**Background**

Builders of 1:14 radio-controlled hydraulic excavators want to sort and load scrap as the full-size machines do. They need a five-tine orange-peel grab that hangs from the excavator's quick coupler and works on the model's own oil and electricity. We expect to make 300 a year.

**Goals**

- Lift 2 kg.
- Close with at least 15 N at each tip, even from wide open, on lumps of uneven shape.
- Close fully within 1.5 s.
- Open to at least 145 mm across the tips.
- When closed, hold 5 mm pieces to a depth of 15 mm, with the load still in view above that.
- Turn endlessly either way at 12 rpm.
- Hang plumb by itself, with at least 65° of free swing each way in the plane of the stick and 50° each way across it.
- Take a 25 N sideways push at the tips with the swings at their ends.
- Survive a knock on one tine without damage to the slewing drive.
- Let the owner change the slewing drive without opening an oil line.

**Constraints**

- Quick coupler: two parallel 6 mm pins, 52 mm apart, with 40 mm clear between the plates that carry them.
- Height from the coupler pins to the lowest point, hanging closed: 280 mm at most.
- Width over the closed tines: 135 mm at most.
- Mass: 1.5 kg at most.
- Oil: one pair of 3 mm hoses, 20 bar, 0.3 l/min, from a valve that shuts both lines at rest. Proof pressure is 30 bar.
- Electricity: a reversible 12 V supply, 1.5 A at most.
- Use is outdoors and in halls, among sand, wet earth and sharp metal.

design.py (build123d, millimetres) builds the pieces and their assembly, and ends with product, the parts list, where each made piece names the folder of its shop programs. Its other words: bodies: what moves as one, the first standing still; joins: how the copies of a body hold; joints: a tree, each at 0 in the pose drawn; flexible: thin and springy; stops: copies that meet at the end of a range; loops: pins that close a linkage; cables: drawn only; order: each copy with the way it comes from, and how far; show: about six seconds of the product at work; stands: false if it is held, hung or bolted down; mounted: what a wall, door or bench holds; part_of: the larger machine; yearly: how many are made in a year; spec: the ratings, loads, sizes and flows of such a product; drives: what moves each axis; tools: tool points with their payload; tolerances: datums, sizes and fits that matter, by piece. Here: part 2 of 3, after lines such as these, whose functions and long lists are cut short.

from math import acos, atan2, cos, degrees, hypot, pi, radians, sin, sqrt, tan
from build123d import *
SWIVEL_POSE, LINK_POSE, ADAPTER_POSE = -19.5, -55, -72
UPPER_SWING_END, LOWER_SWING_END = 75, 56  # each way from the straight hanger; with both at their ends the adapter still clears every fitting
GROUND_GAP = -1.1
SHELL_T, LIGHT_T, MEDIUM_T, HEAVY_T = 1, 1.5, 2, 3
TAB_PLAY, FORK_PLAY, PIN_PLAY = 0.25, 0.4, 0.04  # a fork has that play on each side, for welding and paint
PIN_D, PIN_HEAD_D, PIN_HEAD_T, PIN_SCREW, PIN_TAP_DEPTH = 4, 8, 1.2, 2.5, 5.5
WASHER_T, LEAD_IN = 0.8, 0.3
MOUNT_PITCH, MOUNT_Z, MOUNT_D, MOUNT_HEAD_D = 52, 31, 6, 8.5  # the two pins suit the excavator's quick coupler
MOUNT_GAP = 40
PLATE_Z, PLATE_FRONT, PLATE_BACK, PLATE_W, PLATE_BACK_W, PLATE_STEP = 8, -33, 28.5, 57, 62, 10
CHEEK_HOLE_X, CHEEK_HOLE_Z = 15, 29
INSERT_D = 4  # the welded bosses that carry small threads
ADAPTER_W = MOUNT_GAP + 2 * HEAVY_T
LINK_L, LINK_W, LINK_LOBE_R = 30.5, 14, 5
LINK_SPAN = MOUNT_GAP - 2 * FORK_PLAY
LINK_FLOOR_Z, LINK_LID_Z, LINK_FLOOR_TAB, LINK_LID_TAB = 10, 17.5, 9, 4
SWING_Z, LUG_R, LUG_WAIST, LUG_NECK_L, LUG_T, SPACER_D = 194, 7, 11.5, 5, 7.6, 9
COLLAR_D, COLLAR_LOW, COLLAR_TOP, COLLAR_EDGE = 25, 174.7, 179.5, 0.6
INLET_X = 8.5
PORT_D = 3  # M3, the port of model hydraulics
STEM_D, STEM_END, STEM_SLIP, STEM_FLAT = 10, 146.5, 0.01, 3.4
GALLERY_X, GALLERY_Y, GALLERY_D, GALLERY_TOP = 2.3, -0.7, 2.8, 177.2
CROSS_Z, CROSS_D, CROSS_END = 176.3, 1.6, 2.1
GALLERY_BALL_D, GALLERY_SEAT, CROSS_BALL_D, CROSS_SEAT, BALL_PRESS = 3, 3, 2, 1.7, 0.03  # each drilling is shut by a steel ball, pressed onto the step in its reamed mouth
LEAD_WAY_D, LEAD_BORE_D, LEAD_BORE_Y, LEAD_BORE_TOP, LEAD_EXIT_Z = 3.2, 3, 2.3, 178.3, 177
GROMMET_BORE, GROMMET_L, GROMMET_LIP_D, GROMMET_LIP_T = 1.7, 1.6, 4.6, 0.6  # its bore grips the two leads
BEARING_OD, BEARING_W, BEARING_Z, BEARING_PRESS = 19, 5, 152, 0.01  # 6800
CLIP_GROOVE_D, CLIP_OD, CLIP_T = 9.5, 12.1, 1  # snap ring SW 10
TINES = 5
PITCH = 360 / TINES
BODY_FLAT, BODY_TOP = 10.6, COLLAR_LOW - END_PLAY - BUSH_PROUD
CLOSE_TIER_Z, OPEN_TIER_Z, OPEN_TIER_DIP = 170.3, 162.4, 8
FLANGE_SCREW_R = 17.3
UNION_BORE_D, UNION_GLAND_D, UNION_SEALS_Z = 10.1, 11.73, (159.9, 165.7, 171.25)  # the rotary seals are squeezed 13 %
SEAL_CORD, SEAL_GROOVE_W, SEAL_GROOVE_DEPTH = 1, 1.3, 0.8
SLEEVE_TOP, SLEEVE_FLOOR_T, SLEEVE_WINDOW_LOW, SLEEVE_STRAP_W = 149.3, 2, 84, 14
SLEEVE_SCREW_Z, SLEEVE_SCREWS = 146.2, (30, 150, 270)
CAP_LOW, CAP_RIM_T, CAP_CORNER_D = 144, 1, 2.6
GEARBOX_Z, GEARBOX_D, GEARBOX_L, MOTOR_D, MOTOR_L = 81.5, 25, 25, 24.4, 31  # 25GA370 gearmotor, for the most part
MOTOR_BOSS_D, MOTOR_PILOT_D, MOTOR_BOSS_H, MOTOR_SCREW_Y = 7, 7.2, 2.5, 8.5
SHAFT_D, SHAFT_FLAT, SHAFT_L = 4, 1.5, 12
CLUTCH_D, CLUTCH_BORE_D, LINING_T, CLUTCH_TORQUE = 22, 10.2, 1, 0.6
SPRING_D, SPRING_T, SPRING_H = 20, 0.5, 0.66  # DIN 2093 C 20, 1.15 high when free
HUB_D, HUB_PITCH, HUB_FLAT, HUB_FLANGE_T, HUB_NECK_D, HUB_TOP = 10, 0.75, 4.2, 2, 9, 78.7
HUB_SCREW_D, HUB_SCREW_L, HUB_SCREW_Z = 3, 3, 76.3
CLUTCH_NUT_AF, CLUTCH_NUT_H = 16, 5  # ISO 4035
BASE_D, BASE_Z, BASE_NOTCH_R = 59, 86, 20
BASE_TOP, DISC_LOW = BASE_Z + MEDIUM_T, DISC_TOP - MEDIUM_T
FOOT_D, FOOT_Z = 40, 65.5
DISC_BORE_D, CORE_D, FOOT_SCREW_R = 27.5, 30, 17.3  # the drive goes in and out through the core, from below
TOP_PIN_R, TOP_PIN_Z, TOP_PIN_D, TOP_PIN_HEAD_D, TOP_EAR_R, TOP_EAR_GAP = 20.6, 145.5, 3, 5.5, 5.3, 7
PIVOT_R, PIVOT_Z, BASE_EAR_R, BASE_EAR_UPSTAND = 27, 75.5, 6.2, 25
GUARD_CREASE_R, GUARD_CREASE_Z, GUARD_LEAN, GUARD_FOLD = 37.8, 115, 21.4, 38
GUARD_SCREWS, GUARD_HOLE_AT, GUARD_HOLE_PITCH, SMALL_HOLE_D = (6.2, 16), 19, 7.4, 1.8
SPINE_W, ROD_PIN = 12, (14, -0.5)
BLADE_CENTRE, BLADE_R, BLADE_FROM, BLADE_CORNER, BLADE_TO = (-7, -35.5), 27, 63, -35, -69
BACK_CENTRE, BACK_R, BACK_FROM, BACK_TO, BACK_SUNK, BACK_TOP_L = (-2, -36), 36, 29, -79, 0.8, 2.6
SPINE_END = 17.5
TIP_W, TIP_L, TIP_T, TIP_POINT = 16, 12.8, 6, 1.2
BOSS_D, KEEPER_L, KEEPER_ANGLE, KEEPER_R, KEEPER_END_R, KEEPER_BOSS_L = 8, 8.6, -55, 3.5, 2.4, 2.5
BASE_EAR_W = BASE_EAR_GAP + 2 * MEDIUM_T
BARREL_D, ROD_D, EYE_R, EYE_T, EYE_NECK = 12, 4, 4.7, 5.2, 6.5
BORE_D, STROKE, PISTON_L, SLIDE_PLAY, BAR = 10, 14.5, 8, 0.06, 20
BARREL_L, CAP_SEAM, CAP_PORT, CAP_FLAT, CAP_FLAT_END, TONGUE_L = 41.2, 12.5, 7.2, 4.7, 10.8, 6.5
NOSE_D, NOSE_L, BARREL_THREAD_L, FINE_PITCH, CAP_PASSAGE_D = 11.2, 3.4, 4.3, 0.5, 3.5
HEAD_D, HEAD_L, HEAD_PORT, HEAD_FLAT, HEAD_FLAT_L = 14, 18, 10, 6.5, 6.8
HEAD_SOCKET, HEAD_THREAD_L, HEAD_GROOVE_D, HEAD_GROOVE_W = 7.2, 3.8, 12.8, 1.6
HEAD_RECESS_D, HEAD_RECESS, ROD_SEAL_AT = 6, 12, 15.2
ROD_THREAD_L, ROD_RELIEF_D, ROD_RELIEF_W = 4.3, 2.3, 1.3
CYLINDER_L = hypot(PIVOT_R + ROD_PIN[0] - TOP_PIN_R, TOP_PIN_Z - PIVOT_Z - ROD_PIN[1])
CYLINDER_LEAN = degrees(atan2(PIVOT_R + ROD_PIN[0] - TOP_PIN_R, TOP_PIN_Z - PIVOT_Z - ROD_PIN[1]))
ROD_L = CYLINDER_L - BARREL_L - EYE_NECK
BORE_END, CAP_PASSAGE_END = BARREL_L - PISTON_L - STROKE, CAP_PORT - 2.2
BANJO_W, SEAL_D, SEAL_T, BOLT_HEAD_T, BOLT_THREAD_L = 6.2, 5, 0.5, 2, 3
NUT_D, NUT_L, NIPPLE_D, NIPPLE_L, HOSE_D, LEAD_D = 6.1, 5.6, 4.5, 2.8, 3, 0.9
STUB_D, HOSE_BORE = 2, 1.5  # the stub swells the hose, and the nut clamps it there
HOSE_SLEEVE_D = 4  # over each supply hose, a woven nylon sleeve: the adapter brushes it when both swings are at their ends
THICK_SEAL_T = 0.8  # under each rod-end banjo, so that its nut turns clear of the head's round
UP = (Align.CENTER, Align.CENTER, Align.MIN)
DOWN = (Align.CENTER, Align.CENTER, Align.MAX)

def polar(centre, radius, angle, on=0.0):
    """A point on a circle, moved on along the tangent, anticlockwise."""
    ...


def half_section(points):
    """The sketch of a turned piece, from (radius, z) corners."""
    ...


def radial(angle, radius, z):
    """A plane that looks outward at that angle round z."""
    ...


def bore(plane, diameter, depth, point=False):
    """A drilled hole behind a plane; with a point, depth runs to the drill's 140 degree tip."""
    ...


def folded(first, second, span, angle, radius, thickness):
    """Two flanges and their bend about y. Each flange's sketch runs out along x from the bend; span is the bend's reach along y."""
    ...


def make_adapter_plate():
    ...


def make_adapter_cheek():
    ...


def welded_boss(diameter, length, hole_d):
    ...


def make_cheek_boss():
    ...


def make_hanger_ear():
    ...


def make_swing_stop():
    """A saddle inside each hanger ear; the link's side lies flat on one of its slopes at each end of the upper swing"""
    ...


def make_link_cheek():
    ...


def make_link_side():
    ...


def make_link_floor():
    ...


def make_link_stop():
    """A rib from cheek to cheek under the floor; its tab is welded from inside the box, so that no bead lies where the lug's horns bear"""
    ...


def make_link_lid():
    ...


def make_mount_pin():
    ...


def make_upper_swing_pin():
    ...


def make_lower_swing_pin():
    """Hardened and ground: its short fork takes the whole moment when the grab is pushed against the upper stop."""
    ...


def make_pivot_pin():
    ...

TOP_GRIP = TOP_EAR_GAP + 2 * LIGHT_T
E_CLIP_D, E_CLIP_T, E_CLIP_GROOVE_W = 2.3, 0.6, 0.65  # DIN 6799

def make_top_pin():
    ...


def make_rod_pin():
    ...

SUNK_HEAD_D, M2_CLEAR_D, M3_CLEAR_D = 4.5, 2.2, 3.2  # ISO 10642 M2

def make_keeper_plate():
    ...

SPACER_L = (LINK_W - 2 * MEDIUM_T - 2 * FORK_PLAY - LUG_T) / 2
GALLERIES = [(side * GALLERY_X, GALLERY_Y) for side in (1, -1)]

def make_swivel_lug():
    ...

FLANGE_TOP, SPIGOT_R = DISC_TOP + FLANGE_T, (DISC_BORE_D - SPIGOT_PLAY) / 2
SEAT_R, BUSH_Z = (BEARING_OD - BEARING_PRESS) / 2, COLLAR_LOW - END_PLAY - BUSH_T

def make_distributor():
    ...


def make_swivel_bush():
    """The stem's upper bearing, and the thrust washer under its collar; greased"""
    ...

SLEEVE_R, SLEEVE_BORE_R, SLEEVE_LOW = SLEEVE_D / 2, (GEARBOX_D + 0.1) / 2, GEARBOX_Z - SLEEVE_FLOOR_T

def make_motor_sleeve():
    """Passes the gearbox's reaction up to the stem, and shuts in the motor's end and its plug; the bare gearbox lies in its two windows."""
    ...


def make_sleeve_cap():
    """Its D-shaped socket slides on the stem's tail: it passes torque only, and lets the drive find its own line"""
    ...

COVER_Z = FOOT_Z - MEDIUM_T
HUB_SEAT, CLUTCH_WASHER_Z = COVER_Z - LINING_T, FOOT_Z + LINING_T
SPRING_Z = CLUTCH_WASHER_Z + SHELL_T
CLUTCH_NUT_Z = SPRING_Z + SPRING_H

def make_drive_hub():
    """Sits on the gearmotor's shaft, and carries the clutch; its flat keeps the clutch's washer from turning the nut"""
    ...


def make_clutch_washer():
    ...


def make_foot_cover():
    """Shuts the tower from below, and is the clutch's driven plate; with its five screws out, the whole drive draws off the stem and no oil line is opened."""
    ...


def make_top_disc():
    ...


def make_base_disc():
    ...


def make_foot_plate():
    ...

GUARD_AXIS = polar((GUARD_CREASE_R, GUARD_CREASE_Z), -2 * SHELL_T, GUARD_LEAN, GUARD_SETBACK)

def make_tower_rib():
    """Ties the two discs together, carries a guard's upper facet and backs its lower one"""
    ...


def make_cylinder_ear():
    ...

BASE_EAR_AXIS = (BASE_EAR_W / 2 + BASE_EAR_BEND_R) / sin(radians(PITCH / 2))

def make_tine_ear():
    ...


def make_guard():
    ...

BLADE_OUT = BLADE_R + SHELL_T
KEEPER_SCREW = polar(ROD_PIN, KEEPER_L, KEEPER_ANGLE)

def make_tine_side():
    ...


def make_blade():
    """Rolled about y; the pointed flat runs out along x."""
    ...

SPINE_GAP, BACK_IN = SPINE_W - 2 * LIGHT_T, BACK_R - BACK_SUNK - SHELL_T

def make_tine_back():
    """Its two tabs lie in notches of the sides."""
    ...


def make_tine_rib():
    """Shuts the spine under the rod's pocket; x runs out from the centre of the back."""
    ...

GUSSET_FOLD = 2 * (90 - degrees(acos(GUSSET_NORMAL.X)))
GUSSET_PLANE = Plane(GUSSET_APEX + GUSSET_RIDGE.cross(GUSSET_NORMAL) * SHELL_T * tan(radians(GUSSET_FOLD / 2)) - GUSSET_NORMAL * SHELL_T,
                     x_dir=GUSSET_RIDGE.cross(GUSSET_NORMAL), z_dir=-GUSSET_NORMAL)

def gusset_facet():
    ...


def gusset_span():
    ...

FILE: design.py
def make_gusset():
    with BuildPart() as part:
        add(folded(gusset_facet(), gusset_facet(), gusset_span(), GUSSET_FOLD, SHELL_T, SHELL_T))
    return part.part


TIP_BEVEL = 22


def tip_outline():
    with BuildSketch() as sketch:
        Polygon((0, -TIP_W / 2), (TIP_L, -TIP_POINT / 2), (TIP_L, TIP_POINT / 2), (0, TIP_W / 2), align=None)
        fillet(sketch.vertices().group_by(Axis.X)[0], 0.5)
    return sketch.sketch


def make_tine_tip():
    with BuildPart() as part:
        extrude(tip_outline(), TIP_T)
        split(bisect_by=Plane((TIP_L, 0, TIP_POINT), z_dir=(sin(radians(TIP_BEVEL)), 0, cos(radians(TIP_BEVEL)))), keep=Keep.BOTTOM)
    return part.part


BOSS_L = (SPINE_W - EYE_T) / 2 - FORK_PLAY


def make_rod_boss():
    return welded_boss(BOSS_D, BOSS_L, PIN_D)


def make_keeper_boss():
    return welded_boss(INSERT_D, KEEPER_BOSS_L, 1.6)  # M1.6


# ---- Cylinder

CAP_CONE = 24  # where the cone from the barrel runs into the eye's round
TONGUE_T = TOP_EAR_GAP - 2 * FORK_PLAY
BARREL_SKIN = [(NOSE_D / 2 - 0.2, -BARREL_L), (NOSE_D / 2, 0.5 - BARREL_L), (NOSE_D / 2, NOSE_L - BARREL_L), (BARREL_D / 2, NOSE_L + 0.4 - BARREL_L),
               (BARREL_D / 2, -2), polar((0, 0), EYE_R, CAP_CONE)]
BARREL_BORE = [(BORE_D / 2 + 0.15, -BARREL_L), (BORE_D / 2, 0.5 - BARREL_L), (BORE_D / 2, -BORE_END)]
SEAM_W, SEAM_DEPTH = 0.6, 0.2  # the cap is of one piece with the barrel, and its seam a groove


def make_barrel():
    with BuildPart() as part:
        with BuildSketch(Plane.XZ):
            with BuildLine():
                Polyline((0, EYE_R), (0, -BORE_END), *reversed(BARREL_BORE), *BARREL_SKIN)
                RadiusArc(BARREL_SKIN[-1], (0, EYE_R), -EYE_R)
            make_face()
            with Locations((BARREL_D / 2, -CAP_SEAM)):
                Rectangle(2 * SEAM_DEPTH, SEAM_W, mode=Mode.SUBTRACT)
        revolve(axis=Axis.Z)
        mouth = Plane((0, 0, -BARREL_L), z_dir=(0, 0, -1))
        add(bore(mouth, CAP_PASSAGE_D, BARREL_L - CAP_PASSAGE_END, point=True), mode=Mode.SUBTRACT)
        with Locations([(0, side * (TONGUE_T + BARREL_D) / 2, -TONGUE_L) for side in (-1, 1)]):
            Box(2 * BARREL_D, BARREL_D, BARREL_L, align=UP, mode=Mode.SUBTRACT)
        with Locations((CAP_FLAT + BARREL_D / 2, 0, -CAP_FLAT_END)):
            Box(BARREL_D, BARREL_D, BARREL_L, align=UP, mode=Mode.SUBTRACT)
        add(bore(radial(0, CAP_FLAT, -CAP_PORT), PORT_D, CAP_FLAT), mode=Mode.SUBTRACT)
        with Locations(Plane.XZ):
            Hole(TOP_PIN_D / 2)
    return part.part


HEAD_SKIN = [(HEAD_D / 2 - LEAD_IN, 0), (HEAD_D / 2, -LEAD_IN), (HEAD_D / 2, LEAD_IN - HEAD_L), (HEAD_D / 2 - LEAD_IN, -HEAD_L)]
HEAD_LAND_R = (NOSE_D + PIN_PLAY) / 2  # centres the rod's guide on the barrel's bore


def make_cylinder_head():
    """Screws over the barrel's mouth, which bottoms on its floor. Its port is cut last, while it is tight on its own barrel and in line with that one's port,
    so it doesn't matter where the threads start; the two stay a numbered pair. z = 0 is its upper end."""
    with BuildPart() as part:
        revolve(half_section([*HEAD_SKIN, (ROD_D / 2, -HEAD_L), (ROD_D / 2, -HEAD_RECESS), (HEAD_RECESS_D / 2, -HEAD_RECESS), (HEAD_RECESS_D / 2, -HEAD_SOCKET),
                              (HEAD_LAND_R, -HEAD_SOCKET), (HEAD_LAND_R, -HEAD_THREAD_L), (BARREL_D / 2, -HEAD_THREAD_L), (BARREL_D / 2, 0)]), Axis.Z)
        with Locations((0, 0, -HEAD_THREAD_L)):
            Cylinder(HEAD_GROOVE_D / 2, HEAD_GROOVE_W, align=DOWN, mode=Mode.SUBTRACT)
        with Locations((0, 0, -ROD_SEAL_AT)):
            Cylinder(ROD_D / 2 + SEAL_GROOVE_DEPTH, SEAL_GROOVE_W, mode=Mode.SUBTRACT)
        with Locations((HEAD_FLAT + 1, 0, -HEAD_PORT)):
            Box(2, HEAD_D, HEAD_FLAT_L, mode=Mode.SUBTRACT)
        add(bore(radial(0, HEAD_FLAT, -HEAD_PORT), PORT_D, HEAD_FLAT - 2.2), mode=Mode.SUBTRACT)
    return part.part


PISTON_R, PISTON_CHAMFER = (BORE_D - SLIDE_PLAY) / 2, 0.4
PISTON_THREAD, PISTON_DRILL = ROD_THREAD_L + 0.9, PISTON_L - 1.2


def make_piston():
    with BuildPart() as part:
        Cylinder(PISTON_R, PISTON_L, align=UP)
        chamfer(part.edges().filter_by(GeomType.CIRCLE), PISTON_CHAMFER)
        with BuildSketch(Plane.XY.offset(PISTON_L / 2)):
            Circle(BORE_D)
            Circle(BORE_D / 2 - SEAL_GROOVE_DEPTH, mode=Mode.SUBTRACT)
        extrude(amount=SEAL_GROOVE_W / 2, both=True, mode=Mode.SUBTRACT)
        underside = Plane((0, 0, 0), z_dir=(0, 0, -1))
        add([bore(underside, 3, PISTON_THREAD), bore(underside, 2.5, PISTON_DRILL, point=True)], mode=Mode.SUBTRACT)  # M3, blind so that no oil passes
    return part.part


ROD_R = (ROD_D - PIN_PLAY) / 2
ROD_END = [(0, -ROD_THREAD_L), (1.15, -ROD_THREAD_L), (1.5, 0.35 - ROD_THREAD_L), (1.5, -ROD_RELIEF_W), (ROD_RELIEF_D / 2, -ROD_RELIEF_W),
           (ROD_RELIEF_D / 2, 0), (ROD_R - 0.2, 0), (ROD_R, 0.4)]


def make_piston_rod():
    with BuildPart() as part:
        revolve(half_section(ROD_END + [(r, ROD_L - z) for r, z in reversed(ROD_END)]), Axis.Z)
    return part.part


EYE_NECK_D, EYE_NECK_L, EYE_CONE, EYE_POLE_D = 4.8, 1.6, 38, 3
EYE_POLE = -sqrt(EYE_R ** 2 - (EYE_POLE_D / 2) ** 2)


def make_rod_eye():
    """Before its thread lock cures, it can be backed off the rod by up to a millimetre, so that the five tips close evenly."""
    with BuildPart() as part:
        with BuildSketch(Plane.XZ):
            with BuildLine():
                Polyline((EYE_POLE_D / 2, EYE_POLE), (0, EYE_POLE), (0, EYE_NECK), (EYE_NECK_D / 2, EYE_NECK), (EYE_NECK_D / 2, EYE_NECK - EYE_NECK_L), polar((0, 0), EYE_R, EYE_CONE))
                RadiusArc(polar((0, 0), EYE_R, EYE_CONE), (EYE_POLE_D / 2, EYE_POLE), EYE_R)
            make_face()
        revolve(axis=Axis.Z)
        Box(4 * EYE_R, EYE_T, 4 * EYE_R, mode=Mode.INTERSECT)
        with Locations(Plane.XZ):
            Hole(PIN_D / 2)
        add(bore(Plane.XY.offset(EYE_NECK), 3, EYE_NECK), mode=Mode.SUBTRACT)  # M3
    return part.part


# ---- Bought parts

def make_ring(bore_d, outer_d, thickness):
    with BuildPart() as part:
        Cylinder(outer_d / 2, thickness, align=UP)
        Hole(bore_d / 2)
    return part.part


def make_o_ring(bore_d):
    with BuildPart() as part:
        Torus((bore_d + SEAL_CORD) / 2, SEAL_CORD / 2)
    return part.part


def make_screw(kind, d, length, head_d=0.0, head_h=0.0, key=0.0):
    """A "cap", "hex", "sunk", "button" or "set" screw; its shank points down from z = 0."""
    with BuildPart() as part:
        Cylinder(d / 2, length, align=DOWN)
        chamfer(part.edges().sort_by(Axis.Z)[0], 0.12 * d)
        if kind == "cap":
            Cylinder(head_d / 2, head_h, align=UP)
            chamfer(part.edges().sort_by(Axis.Z)[-1], 0.08 * d)
        elif kind == "hex":
            with BuildSketch():
                RegularPolygon(head_d / 2, 6, major_radius=False)
            extrude(amount=head_h)
        elif kind == "sunk":
            Cone(d / 2, head_d / 2, (head_d - d) / 2, align=DOWN)
        elif kind == "button":
            Cone(head_d / 2, head_d / 4, head_h, align=UP)
        if key:
            with BuildSketch(Plane.XY.offset(head_h)):
                RegularPolygon(key / 2, 6, major_radius=False)
            extrude(amount=-0.45 * d, mode=Mode.SUBTRACT)
    return part.part


def make_open_ring(bore_d, outer_d, thickness, gap):
    with BuildPart() as part:
        add(make_ring(bore_d, outer_d, thickness))
        Box(outer_d, gap, thickness, align=(Align.MIN, Align.CENTER, Align.MIN), mode=Mode.SUBTRACT)
    return part.part


def make_banjo_body():
    """z along its bolt, x along its hose."""
    axis = Plane((BANJO_W / 2, 0, BANJO_W / 2), z_dir=(1, 0, 0))
    with BuildPart() as part:
        Box(BANJO_W, BANJO_W, BANJO_W, align=UP)
        chamfer(part.edges().filter_by(Axis.Z), 0.7)
        with Locations(axis):
            Cylinder(NIPPLE_D / 2, NIPPLE_L, align=UP)
            Cylinder(STUB_D / 2, NUT_L - 0.4, align=UP)
        chamfer(part.edges().sort_by(Axis.X)[-1], (STUB_D - HOSE_BORE) / 2)
        Hole(PORT_D / 2 + 0.05)
        with Locations((0, 0, BANJO_W / 2)):
            Cylinder(2.1, 2.4, mode=Mode.SUBTRACT)
        add(bore(axis.offset(NUT_L), 1.2, NUT_L + BANJO_W / 2), mode=Mode.SUBTRACT)
    return part.part


BANJO_GRIP = BANJO_W + 2 * SEAL_T


def make_banjo_bolt():
    length = BANJO_GRIP + BOLT_THREAD_L
    with BuildPart() as part:
        Cylinder(BANJO_W / 2, BOLT_HEAD_T, align=UP)
        chamfer(part.edges().sort_by(Axis.Z)[-1], LEAD_IN)
        Cylinder(PORT_D / 2, length, align=DOWN)
        with Locations((0, 0, BOLT_HEAD_T)):
            Box(2 * BANJO_W, 0.9, 1, align=DOWN, mode=Mode.SUBTRACT)
        add(bore(Plane((0, 0, -length), z_dir=(0, 0, -1)), 1.4, length - 2.4), mode=Mode.SUBTRACT)
        with Locations(Plane.YZ), Locations((0, -BANJO_GRIP / 2)):
            Hole(0.6)
    return part.part


def make_hose_nut():
    with BuildPart() as part:
        with BuildSketch():
            Polygon(*(polar((0, 0), NUT_D / 2 - 0.08 * (k % 2), 7.5 * k) for k in range(48)), align=None)
        extrude(amount=NUT_L)
        Hole(HOSE_D / 2 + 0.05)
        Cylinder(NIPPLE_D / 2, NIPPLE_L + 0.8, align=UP, mode=Mode.SUBTRACT)
    return part.part


MOTOR_END, MOTOR_BOARD_T = GEARBOX_L + MOTOR_L, 1
PLUG_W, PLUG_L, PLUG_H, PLUG_SEAT, PLUG_WALL, PLUG_GRIP = 4.4, 5, 2.8, -9.5, 0.6, 0.04
PLUG_Z = MOTOR_END + MOTOR_BOARD_T + PLUG_WALL


def make_gearmotor():
    """z = 0 is its mounting face, and its shaft points down; a board with suppressor capacitors and a keyed socket lies on its end."""
    with BuildPart() as part:
        Cylinder(GEARBOX_D / 2, GEARBOX_L, align=UP)
        chamfer(part.edges().sort_by(Axis.Z)[0], 0.4)
        Cylinder(MOTOR_D / 2, MOTOR_END, align=UP)
        fillet(part.edges().sort_by(Axis.Z)[-1], 1)
        Cylinder(MOTOR_BOSS_D / 2, MOTOR_BOSS_H, align=DOWN)
        with Locations((0, 0, MOTOR_END)):
            Cylinder(3.2, 1.8, align=UP)
            Cylinder(MOTOR_D / 2 - 1.2, MOTOR_BOARD_T, align=UP)
        with Locations((0, PLUG_SEAT - PLUG_WALL, PLUG_Z - PLUG_WALL)):
            Box(PLUG_W + 2 * PLUG_WALL, PLUG_L - 1 + PLUG_WALL, PLUG_H + 2 * PLUG_WALL, align=(Align.CENTER, Align.MIN, Align.MIN))
        with Locations((0, PLUG_SEAT, PLUG_Z)):
            add(make_motor_plug(PLUG_W - PLUG_GRIP), mode=Mode.SUBTRACT)
        add([bore(Plane((0, y, 0), z_dir=(0, 0, -1)), 3, 4.5) for y in (-MOTOR_SCREW_Y, MOTOR_SCREW_Y)], mode=Mode.SUBTRACT)
        add(bore(Plane((0, 0, -MOTOR_BOSS_H), z_dir=(0, 0, -1)), SHAFT_D + 0.04, 8), mode=Mode.SUBTRACT)
    return part.part


def make_gearmotor_shaft():
    with BuildPart() as part:
        with Locations((0, 0, -SHAFT_L)):
            Cylinder(SHAFT_D / 2 - 0.01, SHAFT_L + 5.4, align=UP)
        with Locations((SHAFT_FLAT + 1, 0, -SHAFT_L)):
            Box(2, SHAFT_D, SHAFT_L - MOTOR_BOSS_H - 0.5, align=UP, mode=Mode.SUBTRACT)
    return part.part


def make_motor_plug(width=PLUG_W):
    """Two cut corners key it."""
    with BuildPart() as part:
        Box(width, PLUG_L, PLUG_H, align=(Align.CENTER, Align.MIN, Align.MIN))
        chamfer(part.edges().filter_by(Axis.Y).group_by(Axis.Z)[-1], 0.6)
    return part.part


def make_grommet():
    """z = 0 is the face that its lip lies on."""
    with BuildPart() as part:
        Cylinder(LEAD_BORE_D / 2 + 0.05, GROMMET_L, align=DOWN)
        Cylinder(GROMMET_LIP_D / 2, GROMMET_LIP_T, align=UP)
        Hole(GROMMET_BORE / 2)
    return part.part


TIE_W, TIE_T, TIE_BORE_R, TIE_REACH = 1.8, 0.6, HOSE_SLEEVE_D / 2, 0.9


def make_lead_tie():
    """z along the hose; the leads lie beside it toward x."""
    with BuildPart() as part:
        with BuildSketch():
            SlotCenterPoint((TIE_REACH / 2, 0), (0, 0), 2 * (TIE_BORE_R + TIE_T))
            with Locations((TIE_REACH + TIE_BORE_R, 0)):
                Rectangle(2.5, 3, align=(Align.MIN, Align.CENTER))
            SlotCenterPoint((TIE_REACH / 2, 0), (0, 0), 2 * TIE_BORE_R, mode=Mode.SUBTRACT)
        extrude(amount=TIE_W / 2, both=True)
    return part.part


def make_ball(diameter):
    with BuildPart() as part:
        Sphere(diameter / 2)
    return part.part


def make_disc_spring():
    """As fitted."""
    rise = SPRING_H - SPRING_T
    with BuildPart() as part:
        revolve(half_section([(CLUTCH_BORE_D / 2, rise), (SPRING_D / 2, 0), (SPRING_D / 2, SPRING_T), (CLUTCH_BORE_D / 2, SPRING_H)]), Axis.Z)
    return part.part


def make_clutch_nut():
    with BuildPart() as part:
        with BuildSketch():
            RegularPolygon(CLUTCH_NUT_AF / 2, 6, major_radius=False)
            Circle(HUB_D / 2, mode=Mode.SUBTRACT)
        extrude(amount=CLUTCH_NUT_H)
    return part.part


SOCKET_L, SOCKET_W, SOCKET_H, SOCKET_AT = 8, 7.4, 4.5, 8  # for the swivel's leads, on the far cheek


def make_motor_socket():
    with BuildPart() as part:
        with BuildSketch():
            SlotCenterPoint((SOCKET_AT / 2, 0), (0, 0), 5)
            Circle(M2_CLEAR_D / 2, mode=Mode.SUBTRACT)
        extrude(amount=1.2)
        with Locations((SOCKET_AT, 0, 0)):
            Box(SOCKET_L, SOCKET_W, SOCKET_H, align=UP)
            with Locations((0, -1.5, SOCKET_H / 2)):
                Box(SOCKET_L - 2, SOCKET_W - 2, SOCKET_H - 1.6, mode=Mode.SUBTRACT)
    return part.part


# ---- Places

GRAB = Pos(0, 0, GROUND_GAP)
LUG = GRAB * Rot(0, 0, SWIVEL_POSE)
LINK = LUG * Pos(0, 0, SWING_Z) * Rot(LINK_POSE, 0, 0)
ADAPTER = LINK * Pos(0, 0, LINK_L) * Rot(0, ADAPTER_POSE, 0)
ON_EDGE = Rot(90, 0, 0)  # stands a flat piece in the x-z plane; its thickness runs toward -y
ALONG_X = Rot(0, 90, 0)
SIDES = (-1, 1)


def sector(k):
    """x points out through tine k; tine 0 is in front."""
    return GRAB * Rot(0, 0, -90 + k * PITCH)


def pair(frame, gap, thickness):
    """Two plates on edge, to either side of a gap."""
    return [frame * Pos(0, y, 0) * ON_EDGE for y in (-gap / 2, gap / 2 + thickness)]


def wrapped(centre, angle):
    """Where a rolled or folded piece lies in a tine or rib: its first flange faces that angle, and runs clockwise."""
    return Plane((centre[0], 0, centre[1]), x_dir=(sin(radians(angle)), 0, -cos(radians(angle))), z_dir=(-cos(radians(angle)), 0, -sin(radians(angle)))).location


def banjo(face, hose):
    """A fitting on a port face, with its hose turned that many degrees."""
    return face * Rot(0, 0, hose)


SECTORS = [sector(k) for k in range(TINES)]
BETWEEN = [sector(k + 0.5) for k in range(TINES)]
PIVOTS = [s * Pos(PIVOT_R, 0, PIVOT_Z) for s in SECTORS]
BLADES = [p * wrapped(BLADE_CENTRE, BLADE_TO) for p in PIVOTS]
ROD_PINS = [p * Pos(ROD_PIN[0], 0, ROD_PIN[1]) for p in PIVOTS]
TOP_PINS = [s * Pos(TOP_PIN_R, 0, TOP_PIN_Z) for s in SECTORS]
BARRELS = [p * Rot(0, -CYLINDER_LEAN, 0) for p in TOP_PINS]
HEADS = [b * Pos(0, 0, HEAD_SOCKET - BARREL_L) for b in BARRELS]
GUARDS = [s * wrapped(GUARD_AXIS, GUARD_LEAN) * Rot(0, 0, 180) for s in BETWEEN]
GUSSETS = [p * wrapped(BLADE_CENTRE, BLADE_CORNER) * Rot(180, 0, turn) * GUSSET_PLANE.location for p in PIVOTS for turn in (0, 180)]
KEEPERS = [p * Pos(0, -SPINE_W / 2, 0) * ON_EDGE * Rot(0, 0, KEEPER_ANGLE) for p in ROD_PINS]
MOTOR = LUG * Pos(0, 0, GEARBOX_Z)
PLUG = MOTOR * Pos(0, PLUG_SEAT, PLUG_Z)
HUB = SECTORS[0]
OVER = Rot(180, 0, 0)
SOCKET = ADAPTER * Pos(-CHEEK_HOLE_X, ADAPTER_W / 2, CHEEK_HOLE_Z) * Rot(-90, 0, 0)

# Headed pins, each with its grip: z runs from the tip toward the head
HEADED = [*((ADAPTER * Pos(side * MOUNT_PITCH / 2, -ADAPTER_W / 2, MOUNT_Z) * ON_EDGE, ADAPTER_W) for side in SIDES),
          (ADAPTER * Pos(0, -ADAPTER_W / 2, 0) * ON_EDGE, ADAPTER_W),
          (LINK * Pos(LINK_W / 2, 0, 0) * ALONG_X, LINK_W),
          *((p * Pos(0, -BASE_EAR_W / 2, 0) * ON_EDGE, BASE_EAR_W) for p in PIVOTS)]
PIN_ENDS = [place * Pos(0, 0, -grip - FORK_PLAY) * Rot(180, 0, 0) for place, grip in HEADED]

# Port faces: z out of the port, x along the hose
INLETS = [banjo(LUG * Pos(side * INLET_X, 0, COLLAR_TOP), 90) for side in (1, -1)]
CLOSE_OUTLETS = [banjo(s * Pos(BODY_FLAT, 0, CLOSE_TIER_Z) * ALONG_X, 90) for s in SECTORS]
OPEN_OUTLETS = [banjo(s * Pos(BODY_FLAT, 0, OPEN_TIER_Z) * ALONG_X, 90 - OPEN_TIER_DIP) for s in BETWEEN]
CAP_PORTS = [banjo(b * Pos(CAP_FLAT, 0, -CAP_PORT) * ALONG_X, 180) for b in BARRELS]
ROD_PORTS = [banjo(h * Pos(HEAD_FLAT + THICK_SEAL_T - SEAL_T, 0, -HEAD_PORT) * ALONG_X, 180) for h in HEADS]
PORTS = INLETS + CLOSE_OUTLETS + OPEN_OUTLETS + CAP_PORTS + ROD_PORTS
BANJO_SEALS = [p * Pos(0, 0, z) for p in PORTS[:-TINES] for z in (0, SEAL_T + BANJO_W)] + [p * Pos(0, 0, SEAL_T + BANJO_W) for p in ROD_PORTS]
NUTS = [p * Pos(BANJO_W / 2 + 0.1, 0, SEAL_T + BANJO_W / 2) * ALONG_X for p in PORTS]
SLEEVE_SCREW_PLACES = [LUG * radial(angle, SLEEVE_R, SLEEVE_SCREW_Z).location for angle in SLEEVE_SCREWS]
GUARD_SCREW_PLACES = [g * Pos(on, 0, -2 * SHELL_T) * Rot(180, 0, 0) for g in GUARDS for on in GUARD_SCREWS]
GROMMETS = [LUG * radial(90, COLLAR_D / 2, LEAD_EXIT_Z).location, LUG * Pos(0, LEAD_BORE_Y, CAP_LOW) * OVER]
TIE = LUG * Pos(INLET_X, 24, COLLAR_TOP + 1.5) * Rot(-90, 0, 0) * Rot(0, 0, 135)  # on the first supply hose


def seated(ball_d, step_d, step_depth):
    """How deep a ball's centre lies in its drilling's mouth."""
    return step_depth - sqrt(ball_d ** 2 - step_d ** 2) / 2


CROSS_PLUGS = [LUG * radial(angle, COLLAR_D / 2 - seated(CROSS_BALL_D, CROSS_D, CROSS_SEAT), CROSS_Z).location for angle in (0, 180)]

if __name__ == "__main__":
    cheek, hanger_ear, link_cheek, link_side = make_adapter_cheek(), make_hanger_ear(), make_link_cheek(), make_link_side()
    mount_pin, pivot_pin, top_pin, rod_pin, keeper, spacer = make_mount_pin(), make_pivot_pin(), make_top_pin(), make_rod_pin(), make_keeper_plate(), make_ring(PIN_D + 0.3, SPACER_D, SPACER_L)
    rib, cylinder_ear, tine_ear, guard = make_tower_rib(), make_cylinder_ear(), make_tine_ear(), make_guard()
    side, blade, back, tine_rib, gusset, tip, boss = make_tine_side(), make_blade(), make_tine_back(), make_tine_rib(), make_gusset(), make_tine_tip(), make_rod_boss()
    barrel, head, piston, rod, eye = make_barrel(), make_cylinder_head(), make_piston(), make_piston_rod(), make_rod_eye()
    banjo_body, banjo_bolt, hose_nut, banjo_seal = make_banjo_body(), make_banjo_bolt(), make_hose_nut(), make_ring(PORT_D, SEAL_D, SEAL_T)
    thick_seal = make_ring(PORT_D, SEAL_D, THICK_SEAL_T)
    union_seal, piston_seal, rod_seal, head_seal = make_o_ring(STEM_D), make_o_ring(8), make_o_ring(4), make_o_ring(11)
    washer, e_clip = make_ring(2.7, 8, WASHER_T), make_open_ring(E_CLIP_D, 6, E_CLIP_T, 1.9)
    pin_screw, motor_screw = make_screw("cap", PIN_SCREW, 5, 4.5, 2.5, 2), make_screw("button", 3, 5, 5.7, 1.65, 2)
    sunk_screw, short_sunk_screw = make_screw("sunk", 2, 5, SUNK_HEAD_D, key=1.3), make_screw("sunk", 2, 4, SUNK_HEAD_D, key=1.3)
    guard_screw, keeper_screw = make_screw("hex", 1.6, 4, 3.2, 1.1), make_screw("hex", 1.6, 3, 3.2, 1.1)
    gallery_plug, cross_plug, grommet, lining = make_ball(GALLERY_BALL_D), make_ball(CROSS_BALL_D), make_grommet(), make_ring(CLUTCH_BORE_D, CLUTCH_D, LINING_T)
    swing_stop, cheek_boss, keeper_boss = make_swing_stop(), make_cheek_boss(), make_keeper_boss()
    assembly = Compound(children=[
        ADAPTER * Pos(0, 0, PLATE_Z) * make_adapter_plate(),  # Adapter plate-1
        *[place * cheek for place in pair(ADAPTER, MOUNT_GAP, HEAVY_T)],  # Adapter cheek
        *[place * hanger_ear for place in pair(ADAPTER, MOUNT_GAP, HEAVY_T)],  # Hanger ear
        *[place * swing_stop for place in pair(ADAPTER, MOUNT_GAP - 2 * HEAVY_T, HEAVY_T)],  # Swing stop
        *[place * Pos(way * CHEEK_HOLE_X, CHEEK_HOLE_Z) * cheek_boss for place in pair(ADAPTER, MOUNT_GAP, HEAVY_T) for way in SIDES],  # Cheek boss
        *[place * mount_pin for place, _ in HEADED[:2]],  # Mount pin
        HEADED[2][0] * make_upper_swing_pin(),  # Upper swing pin-1
        HEADED[3][0] * make_lower_swing_pin(),  # Lower swing pin-1
        *[place * pivot_pin for place, _ in HEADED[4:]],  # Pivot pin
        *[place * washer for place in PIN_ENDS],  # Pin washer
        *[place * Pos(0, 0, WASHER_T) * pin_screw for place in PIN_ENDS],  # Pin screw with thread lock
        SOCKET * make_motor_socket(),  # Motor socket-1
        SOCKET * Pos(0, 0, 1.2) * make_screw("cap", 2, 4, 3.8, 2, 1.5),  # Socket screw-1
        *[place * link_cheek for place in pair(LINK * Rot(0, 0, 90), LINK_W - 2 * MEDIUM_T, MEDIUM_T)],  # Link cheek
        *[place * link_side for place in pair(LINK, LINK_SPAN - 2 * MEDIUM_T, MEDIUM_T)],  # Link side
        LINK * Pos(0, 0, LINK_FLOOR_Z) * make_link_floor(),  # Link floor-1
        LINK * Pos(0, 0, LINK_LID_Z) * make_link_lid(),  # Link lid-1
        LINK * Pos(0, HEAVY_T / 2, 0) * ON_EDGE * make_link_stop(),  # Link stop-1
        LUG * make_swivel_lug(),  # Swivel lug-1
        *[LUG * Pos(x, 0, SWING_Z) * ALONG_X * spacer for x in (LUG_T / 2, -LUG_T / 2 - SPACER_L)],  # Lug spacer
        *[place * cross_plug for place in CROSS_PLUGS],  # Cross plug
        *[LUG * Pos(*place, STEM_END + seated(GALLERY_BALL_D, GALLERY_D, GALLERY_SEAT)) * gallery_plug for place in GALLERIES],  # Gallery plug
        SECTORS[0] * make_distributor(),  # Distributor-1

        *[GRAB * Pos(0, 0, z) * union_seal for z in UNION_SEALS_Z],  # Union seal
        GRAB * Pos(0, 0, BUSH_Z) * make_swivel_bush(),  # Swivel bush-1
        GRAB * Pos(0, 0, BEARING_Z) * make_ring(STEM_D, STEM_D + 2.9, BEARING_W),  # Swivel bearing inner ring-1
        GRAB * Pos(0, 0, BEARING_Z) * make_ring(STEM_D + 3, BEARING_OD, BEARING_W),  # Swivel bearing outer ring-1
        LUG * Pos(0, 0, BEARING_Z - CLIP_T) * Rot(0, 0, -90) * make_open_ring(CLIP_GROOVE_D, CLIP_OD, CLIP_T, 2),  # Snap ring-1
        *[s * Pos(FLANGE_SCREW_R, 0, FLANGE_TOP) * sunk_screw for s in SECTORS],  # Flange screw
        LUG * make_motor_sleeve(),  # Motor sleeve-1
        LUG * make_sleeve_cap(),  # Sleeve cap-1
        *[place * short_sunk_screw for place in SLEEVE_SCREW_PLACES],  # Sleeve screw
        MOTOR * make_gearmotor(),  # Gearmotor-1
        HUB * Pos(0, 0, GEARBOX_Z) * make_gearmotor_shaft(),  # Gearmotor shaft-1
        *[MOTOR * Pos(0, way * MOTOR_SCREW_Y, -SLEEVE_FLOOR_T) * OVER * motor_screw for way in SIDES],  # Motor screw
        PLUG * make_motor_plug(),  # Motor plug-1
        *[place * grommet for place in GROMMETS],  # Lead grommet
        TIE * make_lead_tie(),  # Lead tie-1
        HUB * make_drive_hub(),  # Drive hub-1
        HUB * radial(0, SHAFT_FLAT + HUB_SCREW_L, HUB_SCREW_Z).location * make_screw("set", HUB_SCREW_D, HUB_SCREW_L, key=1.5),  # Hub screw-1
        *[HUB * Pos(0, 0, z) * lining for z in (HUB_SEAT, FOOT_Z)],  # Clutch lining
        HUB * Pos(0, 0, CLUTCH_WASHER_Z) * make_clutch_washer(),  # Clutch washer-1
        HUB * Pos(0, 0, SPRING_Z) * make_disc_spring(),  # Clutch spring-1
        HUB * Pos(0, 0, CLUTCH_NUT_Z) * make_clutch_nut(),  # Clutch nut with thread lock-1
        SECTORS[0] * Pos(0, 0, FOOT_Z) * OVER * make_foot_cover(),  # Foot cover-1
        *[s * Pos(FOOT_SCREW_R, 0, COVER_Z) * OVER * short_sunk_screw for s in SECTORS],  # Cover screw
        SECTORS[0] * Pos(0, 0, DISC_LOW) * make_top_disc(),  # Top disc-1
        SECTORS[0] * Pos(0, 0, BASE_Z) * make_base_disc(),  # Base disc-1
        SECTORS[0] * Pos(0, 0, FOOT_Z) * make_foot_plate(),  # Foot plate-1
        *[s * Pos(0, HEAVY_T / 2, 0) * ON_EDGE * rib for s in BETWEEN],  # Tower rib
        *[place * cylinder_ear for s in SECTORS for place in pair(s, TOP_EAR_GAP, LIGHT_T)],  # Cylinder ear
        *[s * Pos(BASE_EAR_AXIS, 0, 0) * Rot(0, 0, PITCH / 2) * ON_EDGE * tine_ear for s in BETWEEN],  # Tine ear
        *[place * guard for place in GUARDS],  # Guard
        *[place * guard_screw for place in GUARD_SCREW_PLACES],  # Guard screw
        *[place * side for p in PIVOTS for place in pair(p, SPINE_GAP, LIGHT_T)],  # Tine side
        *[place * blade for place in BLADES],  # Blade
        *[p * wrapped(BACK_CENTRE, BACK_TO) * back for p in PIVOTS],  # Tine back
        *[p * Pos(BACK_CENTRE[0], 0, BACK_CENTRE[1]) * Rot(0, -BACK_FROM, 0) * Pos(0, 0, BACK_TOP_L) * tine_rib for p in PIVOTS],  # Tine rib
        *[place * gusset for place in GUSSETS],  # Gusset
        *[b * Pos(SPINE_END, 0, -BLADE_OUT) * Rot(180, 0, 0) * tip for b in BLADES],  # Tine tip
        *[place * boss for p in ROD_PINS for place in pair(p, EYE_T + 2 * FORK_PLAY, BOSS_L)],  # Rod boss
        *[place * Pos(*KEEPER_SCREW) * keeper_boss for p in PIVOTS for place in pair(p, SPINE_W - 2 * KEEPER_BOSS_L, KEEPER_BOSS_L)],  # Keeper boss
        *[place * rod_pin for place in KEEPERS],  # Rod pin
        *[place * keeper for place in KEEPERS],  # Keeper plate
        *[place * Pos(0, 0, LIGHT_T) * sunk_screw for place in KEEPERS],  # Rod pin screw
        *[place * Pos(KEEPER_L, 0, LIGHT_T) * keeper_screw for place in KEEPERS],  # Keeper screw
        *[p * Pos(0, -TOP_GRIP / 2, 0) * ON_EDGE * top_pin for p in TOP_PINS],  # Top pin
        *[p * Pos(0, TOP_GRIP / 2 + FORK_PLAY + E_CLIP_GROOVE_W, 0) * ON_EDGE * Rot(0, 0, 180) * e_clip for p in TOP_PINS],  # Top pin clip
        *[place * barrel for place in BARRELS],  # Barrel
        *[place * head for place in HEADS],  # Cylinder head
        *[h * Pos(0, 0, -HEAD_THREAD_L - HEAD_GROOVE_W / 2) * head_seal for h in HEADS],  # Head seal
        *[h * Pos(0, 0, -ROD_SEAL_AT) * rod_seal for h in HEADS],  # Rod seal
        *[b * Pos(0, 0, -BARREL_L) * piston for b in BARRELS],  # Piston
        *[b * Pos(0, 0, PISTON_L / 2 - BARREL_L) * piston_seal for b in BARRELS],  # Piston seal
        *[b * Pos(0, 0, EYE_NECK - CYLINDER_L) * rod for b in BARRELS],  # Piston rod
        *[b * Pos(0, 0, -CYLINDER_L) * eye for b in BARRELS],  # Rod eye
        *[p * Pos(0, 0, SEAL_T) * banjo_body for p in PORTS],  # Banjo body
        *[p * Pos(0, 0, BANJO_GRIP) * Rot(0, 0, 50 * n) * banjo_bolt for n, p in enumerate(PORTS)],  # Banjo bolt
        *[place * banjo_seal for place in BANJO_SEALS],  # Banjo seal
        *[p * Pos(0, 0, SEAL_T - THICK_SEAL_T) * thick_seal for p in ROD_PORTS],  # Thick banjo seal
        *[place * hose_nut for place in NUTS],  # Hose nut
    ])


def at(place, x=0.0, y=0.0, z=0.0):
    return list((place * Pos(x, y, z)).position)


def way(place, x, y, z):
    return list((place * Pos(x, y, z)).position - place.position)


def copies(name, first, count=1):
    return [f"{name}-{first + n}" for n in range(count)]


def put(names, place, direction, travel):
    return {"put": [names] if isinstance(names, str) else names, "from": way(place, *direction), "travel": travel}


def made(name, material, finish, **more):
    return name, {"folder": name.lower().replace(" ", "_"), "material": material, "finish": finish, **more}


def thread(male, d, pitch, start, end):
    return {"male": male, "d": d, "pitch": pitch, "from": list(start), "to": list(end)}


def fitting_seals(n):
    """The one under the banjo, and the one under its bolt's head."""
    return copies("Banjo seal", 2 * n - 1, 2) if n <= ROD_AT else [f"Thick banjo seal-{n - ROD_AT}", f"Banjo seal-{ROD_AT + n}"]


def fitting(n):
    return [f"Banjo body-{n}", f"Banjo bolt-{n}", f"Hose nut-{n}", *fitting_seals(n)]


def fitting_steps(n):
    port, (inner, outer) = PORTS[n - 1], fitting_seals(n)
    return [*(put(name, port, Z, 12) for name in (inner, f"Banjo body-{n}", outer, f"Banjo bolt-{n}")),
            put(f"Hose nut-{n}", port, X, 5.5)]


def pin_steps(name, n):
    place, grip = HEADED[n - 1]
    return [put(name, place, Z, grip + 1), put(f"Pin washer-{n}", PIN_ENDS[n - 1], Z, 5), put(f"Pin screw with thread lock-{n}", PIN_ENDS[n - 1], Z, 6)]


def pin_parts(name, n):
    return [name, f"Pin washer-{n}", f"Pin screw with thread lock-{n}"]


def hose_end(body, n, sign):
    return [body, at(NUTS[n - 1], z=NUT_L), way(NUTS[n - 1], 0, 0, sign)]


def crank_angle(length):
    """At the tine's pivot, between the top pin and the rod pin."""
    frame, lever = hypot(PIVOT_R - TOP_PIN_R, TOP_PIN_Z - PIVOT_Z), hypot(*ROD_PIN)
    return degrees(acos((frame ** 2 + lever ** 2 - length ** 2) / (2 * frame * lever)))


X, Y, Z, MINUS_X, MINUS_Y, MINUS_Z = (1, 0, 0), (0, 1, 0), (0, 0, 1), (-1, 0, 0), (0, -1, 0), (0, 0, -1)
RED, BRIGHT, BLACK = "#c4161c paint", "stainless steel", "black anodised"
STEEL, SHEET, FREE_STEEL = "mild steel S235", "steel DC01", "free-cutting steel 11SMnPb30"
STAINLESS, ALUMINIUM = "stainless steel 303", "aluminium 6061-T6"
EACH = range(1, TINES + 1)
CLOSE_AT, OPEN_AT, CAP_AT, ROD_AT = (2 + n * TINES for n in range(4))  # the fittings' numbers follow these
TINE_RANGE = round(crank_angle(CYLINDER_L) - crank_angle(CYLINDER_L - STROKE), 2)
PUSH, PULL = (round(BAR / 10 * pi * (BORE_D ** 2 - rod ** 2) / 4) for rod in (0, ROD_D))
OPEN_GRIP, STALL_GRIP = 15, 29  # newtons at one tip: wide open and after friction, and the most that its cylinder gives
GEARMOTOR, BEARING = "DC gear motor 25GA370, 12 V 0.6 A, 378:1, 16 rpm, with suppressor board and socket", "ball bearing 6800-2RS 10x19x5"
WELD = "weld"

bodies = {"adapter": ["Adapter plate-1"],
          "link": [*copies("Link cheek", 1, 2), *copies("Link side", 1, 2), "Link floor-1", "Link lid-1", "Link stop-1", *pin_parts("Lower swing pin-1", 4)],
          "lug": ["Swivel lug-1", *copies("Lug spacer", 1, 2), *copies("Cross plug", 1, 2), *copies("Gallery plug", 1, 2), "Swivel bearing inner ring-1", "Snap ring-1",
                  "Motor sleeve-1", "Sleeve cap-1", *copies("Sleeve screw", 1, 3), "Gearmotor-1", *copies("Motor screw", 1, 2), "Motor plug-1",
                  *copies("Lead grommet", 1, 2), "Lead tie-1", *fitting(1), *fitting(2)],
          "tower": ["Distributor-1", *copies("Union seal", 1, 3), "Swivel bush-1", "Swivel bearing outer ring-1", "Top disc-1", "Base disc-1", "Foot plate-1", "Foot cover-1",
                    "Gearmotor shaft-1", "Drive hub-1", "Hub screw-1", *copies("Clutch lining", 1, 2), "Clutch washer-1", "Clutch spring-1", "Clutch nut with thread lock-1",
                    *(c for name in ("Flange screw", "Cover screw", "Tower rib", "Tine ear", "Guard", "Top pin", "Top pin clip") for c in copies(name, 1, TINES)),
                    *copies("Cylinder ear", 1, 2 * TINES), *copies("Guard screw", 1, 2 * TINES),
                    *(c for n in EACH for c in pin_parts(f"Pivot pin-{n}", 4 + n) + fitting(CLOSE_AT + n) + fitting(OPEN_AT + n))]}
# Both swings hang free, and each ends steel on steel at a stop of its own, wherever the other stands
UPPER_SWING, LOWER_SWING = ([side * end - pose for side in SIDES] for pose, end in ((ADAPTER_POSE, UPPER_SWING_END), (LINK_POSE, LOWER_SWING_END)))
joints = [{"name": "upper swing", "type": "hinge", "on": "adapter", "moves": "link", "at": at(ADAPTER), "axis": way(ADAPTER, *MINUS_Y), "range": UPPER_SWING, "holds_by": "load"},
          {"name": "lower swing", "type": "hinge", "on": "link", "moves": "lug", "at": at(LINK), "axis": way(LINK, *MINUS_X), "range": LOWER_SWING, "holds_by": "load"},
          {"name": "swivel", "type": "hinge", "on": "lug", "moves": "tower", "at": at(GRAB, z=BEARING_Z), "axis": list(Z)}]
stops = [*({"joint": "upper swing", "at": end, "between": ["Link side-1", "Swing stop-1"]} for end in UPPER_SWING),
         *({"joint": "lower swing", "at": end, "between": ["Link stop-1", "Swivel lug-1"]} for end in LOWER_SWING)]
# The gearmotor gives its rated torque at 12 rpm; the union's seals take about 0.12 N m of it at full pressure, and up to 0.35 to break away.
# The peak is where the clutch slips, whether the motor or a knock on a tine turns it
drives = [{"joint": "swivel", "by": ["Gearmotor-1", "Gearmotor shaft-1"], "rated": 0.3, "peak": CLUTCH_TORQUE, "speed": 72}]
joins = [*([plate, "Adapter plate-1", WELD] for name in ("Adapter cheek", "Hanger ear", "Swing stop") for plate in copies(name, 1, 2)),
         *([boss, f"Adapter cheek-{n}", WELD] for n in (1, 2) for boss in copies("Cheek boss", 2 * n - 1, 2)),
         *([c, s, WELD] for c in copies("Link cheek", 1, 2) for s in copies("Link side", 1, 2) + ["Link floor-1"]),
         *([s, "Link lid-1", WELD] for s in copies("Link side", 1, 2)), ["Link stop-1", "Link floor-1", WELD],
         ["Swivel bearing outer ring-1", "Distributor-1", "press"], ["Swivel bush-1", "Distributor-1", "press"], ["Snap ring-1", "Swivel lug-1", "snap"],
         *([plug, "Swivel lug-1", "press"] for plug in copies("Gallery plug", 1, 2) + copies("Cross plug", 1, 2)),
         ["Lead grommet-1", "Swivel lug-1", "press"], ["Lead grommet-2", "Sleeve cap-1", "press"], ["Motor plug-1", "Gearmotor-1", "press"]]
loops, hoses, tine_groups, cylinder_groups = [], [], [], []

for n in EACH:
    k, tine, barrel_body, rod_body = n - 1, f"tine {n}", f"barrel {n}", f"rod {n}"
    sides, gussets, bosses, inserts, ears = (copies(name, 2 * n - 1, 2) for name in ("Tine side", "Gusset", "Rod boss", "Keeper boss", "Cylinder ear"))
    bodies[tine] = [*sides, *gussets, *bosses, *inserts, *(f"{name}-{n}" for name in ("Blade", "Tine back", "Tine rib", "Tine tip", "Rod pin", "Keeper plate", "Rod pin screw", "Keeper screw"))]
    bodies[barrel_body] = [*(f"{name}-{n}" for name in ("Barrel", "Cylinder head", "Head seal", "Rod seal")), *fitting(CAP_AT + n), *fitting(ROD_AT + n)]
    bodies[rod_body] = [f"{name}-{n}" for name in ("Piston", "Piston seal", "Piston rod", "Rod eye")]
    joints += [{"name": tine, "type": "hinge", "on": "tower", "moves": tine, "at": at(PIVOTS[k]), "axis": way(PIVOTS[k], *MINUS_Y), "range": [0, TINE_RANGE]},
               {"name": f"barrel pin {n}", "type": "hinge", "on": "tower", "moves": barrel_body, "at": at(TOP_PINS[k]), "axis": way(TOP_PINS[k], *Y)},
               {"name": f"cylinder {n}", "type": "slide", "on": barrel_body, "moves": rod_body, "at": at(HEADS[k]), "axis": way(BARRELS[k], *Z), "range": [0, STROKE]}]
    loops.append({"between": [rod_body, tine], "at": at(ROD_PINS[k]), "axis": way(ROD_PINS[k], *Y)})
    stops += [{"joint": f"cylinder {n}", "at": 0, "between": [f"Piston-{n}", f"Cylinder head-{n}"]},
              {"joint": f"cylinder {n}", "at": STROKE, "between": [f"Piston-{n}", f"Barrel-{n}"]}]
    # A cylinder has no brake of its own: the oil that the excavator's valve shuts in holds it
    drives.append({"joint": f"cylinder {n}", "by": [f"Barrel-{n}", f"Piston-{n}"], "rated": PULL, "peak": PUSH, "speed": 10, "brake": True})
    joins += [*([s, f"{name}-{n}", WELD] for s in sides for name in ("Blade", "Tine back", "Tine rib")),
              *([s, b, WELD] for s, b in zip(2 * sides, bosses + inserts)), *([g, f"Blade-{n}", WELD] for g in gussets), *([g, s, WELD] for g, s in zip(gussets, sides[::-1])),
              *([f"Tine tip-{n}", other, WELD] for other in (f"Blade-{n}", *sides)), *([e, "Top disc-1", WELD] for e in ears),
              *([f"Tower rib-{n}", disc, WELD] for disc in ("Top disc-1", "Base disc-1")), *([f"Tine ear-{n}", disc, WELD] for disc in ("Foot plate-1", "Base disc-1")),
              [f"Top pin clip-{n}", f"Top pin-{n}", "snap"]]
    tine_groups.append({"group": tine, "steps": [
        {"put": [sides[0]]}, put([bosses[0], inserts[0]], PIVOTS[k], Y, 8), put(f"Tine rib-{n}", PIVOTS[k], Y, 8), put(f"Tine back-{n}", PIVOTS[k], Y, 12),
        put(sides[1], PIVOTS[k], Y, 8), put([bosses[1], inserts[1]], PIVOTS[k], Y, 8), put(f"Blade-{n}", PIVOTS[k], MINUS_X, 50),
        *(put(g, PIVOTS[k], (*polar((0, 0), 1, BLADE_CORNER)[:1], 0, polar((0, 0), 1, BLADE_CORNER)[1]), 20) for g in gussets), put(f"Tine tip-{n}", BLADES[k], MINUS_Z, 12)]})
    cylinder_groups.append({"group": f"cylinder {n}", "steps": [
        {"put": [f"Cylinder head-{n}"]}, put(f"Rod seal-{n}", HEADS[k], MINUS_Z, 6), put(f"Head seal-{n}", HEADS[k], Z, 8), put(f"Piston rod-{n}", HEADS[k], MINUS_Z, 20),
        put(f"Rod eye-{n}", HEADS[k], MINUS_Z, 6), {"group": f"piston {n}", "steps": [{"put": [f"Piston-{n}"]}, put(f"Piston seal-{n}", HEADS[k], Z, 8)]},
        put(f"@piston {n}", HEADS[k], Z, 10), put(f"Barrel-{n}", HEADS[k], Z, 12)]})
    before = (k - 1) % TINES + 1
    hoses += [[hose_end("tower", CLOSE_AT + before, 1), ["tower", at(SECTORS[k], 22.5, -5.5, 166.5), way(SECTORS[k], 0.6, 0.4, -0.7)], hose_end(barrel_body, CAP_AT + n, -1)],
              [hose_end("tower", OPEN_AT + before, 1), ["tower", at(SECTORS[k], 29.5, 8.5, 151.5), way(SECTORS[k], 0.6, 0.15, -0.8)],
               [barrel_body, at(SECTORS[k], 38.3, 5.5, 129), way(SECTORS[k], 0.2, -0.35, -0.9)], hose_end(barrel_body, ROD_AT + n, -1)]]


def loose_run(body, points):
    """Points of a hose in the air, each heading from the one before to the one after."""
    rows = [Vector(p) for p in points]
    return [[body, at(GRAB, *p), list((rows[min(n + 1, len(rows) - 1)] - rows[max(n - 1, 0)]).normalized())] for n, p in enumerate(rows)]


# Each supply hose is drawn with its sleeve, as one round
supply_hoses = [[hose_end("lug", 1, 1), ["lug", at(TIE), way(TIE, *Z)], *loose_run("lug", [(24, 35, 179.5), (43, 58, 179), (72, 70, 176), (106, 76, 168), (143, 92, 154), (166, 122, 138), (157, 156, 129), (115, 178, 139),
                                                     (64, 184, 150), (12, 180, 158), (-27, 170, 157), (-58, 160, 153), (-81, 142, 147), (-83, 120, 144), (-70, 100, 145),
                                                     (-47, 92, 149), (-21, 92, 153), (14, 100, 156), (40, 116, 156), (50, 138, 156), (39, 160, 158), (13, 172, 155), (-8, 176, 152)])],
          [hose_end("lug", 2, 1), *loose_run("lug", [(5, 34, 177), (18, 56, 173), (40, 76, 173), (70, 111, 170), (92, 118, 168), (104, 106, 163), (96, 91, 155), (71, 76, 148),
                                                     (39, 62, 145), (16, 60, 144), (1, 62, 144)])]]

# The motor's leads are tied to a supply hose, so that a snag pulls on the tie; from there they hang in a loop that is long enough for both swings
LEAD_LOOP = [(16, 30, 180), (17, 40, 178), (16, 49, 172), (8, 56, 166), (1, 50, 165), (0, 43, 174), (3, 41, 185)]
leads = []
for side_y in SIDES:
    y, loop = 0.45 * side_y, loose_run("link", [(a, b, c + 0.45 * side_y) for a, b, c in LEAD_LOOP])[1:-1]
    leads.append([["lug", at(PLUG, 1.7 * y, PLUG_L, PLUG_H / 2), way(PLUG, *Y)],
                  ["lug", at(LUG, y, LEAD_BORE_Y, CAP_LOW - GROMMET_LIP_T), list(Z)], ["lug", at(LUG, y, LEAD_BORE_Y, LEAD_EXIT_Z - 3), list(Z)],
                  ["lug", at(LUG, y, LEAD_BORE_Y + 3, LEAD_EXIT_Z), way(LUG, *Y)], ["lug", at(LUG, y, COLLAR_D / 2 + GROMMET_LIP_T, LEAD_EXIT_Z), way(LUG, *Y)],
                  ["lug", at(TIE, (HOSE_SLEEVE_D + LEAD_D) / 2 - 0.1, y), way(TIE, *Z)],
                  *([body, *point[1:]] for body, point in zip(("lug", "lug", "link", "link", "adapter"), loop)),
                  ["adapter", at(ADAPTER, SOCKET_AT - CHEEK_HOLE_X + y, PLATE_W / 2 + 2, PLATE_Z + HEAVY_T / 2), way(ADAPTER, *Z)],
                  ["adapter", at(SOCKET, SOCKET_AT + 2.8 * y, SOCKET_W / 2, SOCKET_H / 2), way(SOCKET, *MINUS_Y)]])

# Every screw and nut, and the threads of head, piston and eye, go in with anaerobic thread lock.
# Tower, tines, link and adapter are reamed and painted once they are welded, before anything is screwed or pinned to them.
# The clutch's nut is set on the bench, with a torque key. The leads are pushed through the stem before it goes in, and hang out of the tower's foot;
# there they pass through the cap and take their plug. As the drive is pushed home their slack is drawn out at the collar, and tied
order = [
    {"group": "tower head", "steps": [{"put": ["Top disc-1"]}, put(copies("Cylinder ear", 1, 2 * TINES), GRAB, MINUS_Z, 15)]},
    {"put": ["Base disc-1"]}, put(copies("Tine ear", 1, TINES), GRAB, MINUS_Z, 25), put("Foot plate-1", GRAB, MINUS_Z, 10),
    put(copies("Tower rib", 1, TINES), GRAB, Z, 10), put("@tower head", GRAB, Z, 20),
    {"group": "lug", "steps": [{"put": ["Swivel lug-1"]}, put(copies("Gallery plug", 1, 2), GRAB, MINUS_Z, 6),
                               *(put(f"Cross plug-{n + 1}", place, Z, 5) for n, place in enumerate(CROSS_PLUGS)), put("Lead grommet-1", LUG, Y, 4)]},
    {"group": "rotator", "steps": [{"put": ["Distributor-1"]}, put("Swivel bush-1", GRAB, Z, 5), put(["Swivel bearing inner ring-1", "Swivel bearing outer ring-1"], GRAB, MINUS_Z, 8),
                                   put(copies("Union seal", 1, 3), GRAB, Z, 18), put("@lug", GRAB, Z, 30), put("Snap ring-1", GRAB, MINUS_Z, 8)]},
    put("@rotator", GRAB, Z, 12), put(copies("Flange screw", 1, TINES), GRAB, Z, 8),
    {"group": "clutch", "steps": [{"put": ["Drive hub-1"]},
                                  *(put(name, GRAB, Z, 18) for name in ("Clutch lining-1", "Foot cover-1", "Clutch lining-2", "Clutch washer-1", "Clutch spring-1", "Clutch nut with thread lock-1"))]},
    {"group": "cap", "steps": [{"put": ["Sleeve cap-1"]}, put("Lead grommet-2", GRAB, MINUS_Z, 4)]},
    {"group": "motor", "steps": [{"put": ["Gearmotor-1", "Gearmotor shaft-1"]}, put("Motor plug-1", PLUG, Y, 4.5)]},
    {"group": "drive", "steps": [{"put": ["Motor sleeve-1"]}, put("@motor", GRAB, Z, 82), put(copies("Motor screw", 1, 2), GRAB, MINUS_Z, 8),
                                 put("@clutch", GRAB, MINUS_Z, 12), put("Hub screw-1", HUB, X, 5), put("@cap", GRAB, Z, 8),
                                 *(put(f"Sleeve screw-{n + 1}", place, Z, 6) for n, place in enumerate(SLEEVE_SCREW_PLACES))]},
    put("@drive", GRAB, MINUS_Z, 88), put(copies("Cover screw", 1, TINES), GRAB, MINUS_Z, 6),
    *tine_groups, *cylinder_groups,
    *(step for n in EACH for step in [
        put(f"@tine {n}", PIVOTS[n - 1], X, 50), *pin_steps(f"Pivot pin-{n}", 4 + n),
        put(f"@cylinder {n}", BARRELS[n - 1], X, 30), put(f"Top pin-{n}", TOP_PINS[n - 1], MINUS_Y, 13), put(f"Top pin clip-{n}", TOP_PINS[n - 1], X, 8),
        {"group": f"flag pin {n}", "steps": [{"put": [f"Rod pin-{n}"]}, put(f"Keeper plate-{n}", KEEPERS[n - 1], Z, 5), put(f"Rod pin screw-{n}", KEEPERS[n - 1], Z, 6)]},
        put(f"@flag pin {n}", KEEPERS[n - 1], Z, 16), put(f"Keeper screw-{n}", KEEPERS[n - 1], Z, 5)]),
    *(step for n in range(len(PORTS), 0, -1) for step in fitting_steps(n)),
    *(step for n in EACH for step in [put(f"Guard-{n}", GUARDS[n - 1], MINUS_Z, 15), put(copies("Guard screw", 2 * n - 1, 2), GUARDS[n - 1], MINUS_Z, 6)]),
    {"put": ["Lead tie-1"], "in_place": "tied"},
    {"group": "floor", "steps": [{"put": ["Link floor-1"]}, put("Link stop-1", LINK, MINUS_Z, 4)]},
    {"group": "link", "steps": [{"put": ["Link side-1"]}, put("Link lid-1", LINK, Y, 6), put("Link side-2", LINK, Y, 6), put("@floor", LINK, MINUS_Z, 6),
                                put("Link cheek-1", LINK, X, 6), put("Link cheek-2", LINK, MINUS_X, 6)]},
    put("@link", LINK, Z, 20), put(copies("Lug spacer", 1, 2), LINK, MINUS_Y, 15), *pin_steps("Lower swing pin-1", 4),
    {"group": "adapter", "steps": [{"put": ["Adapter plate-1"]}, put(copies("Adapter cheek", 1, 2), ADAPTER, Z, 8), put(copies("Hanger ear", 1, 2), ADAPTER, MINUS_Z, 8),
                                   put(copies("Swing stop", 1, 2), ADAPTER, MINUS_Z, 8), put(copies("Cheek boss", 1, 4), ADAPTER, Y, 5),
                                   *pin_steps("Mount pin-1", 1), *pin_steps("Mount pin-2", 2), put("Motor socket-1", SOCKET, Z, 6), put("Socket screw-1", SOCKET, Z, 6)]},
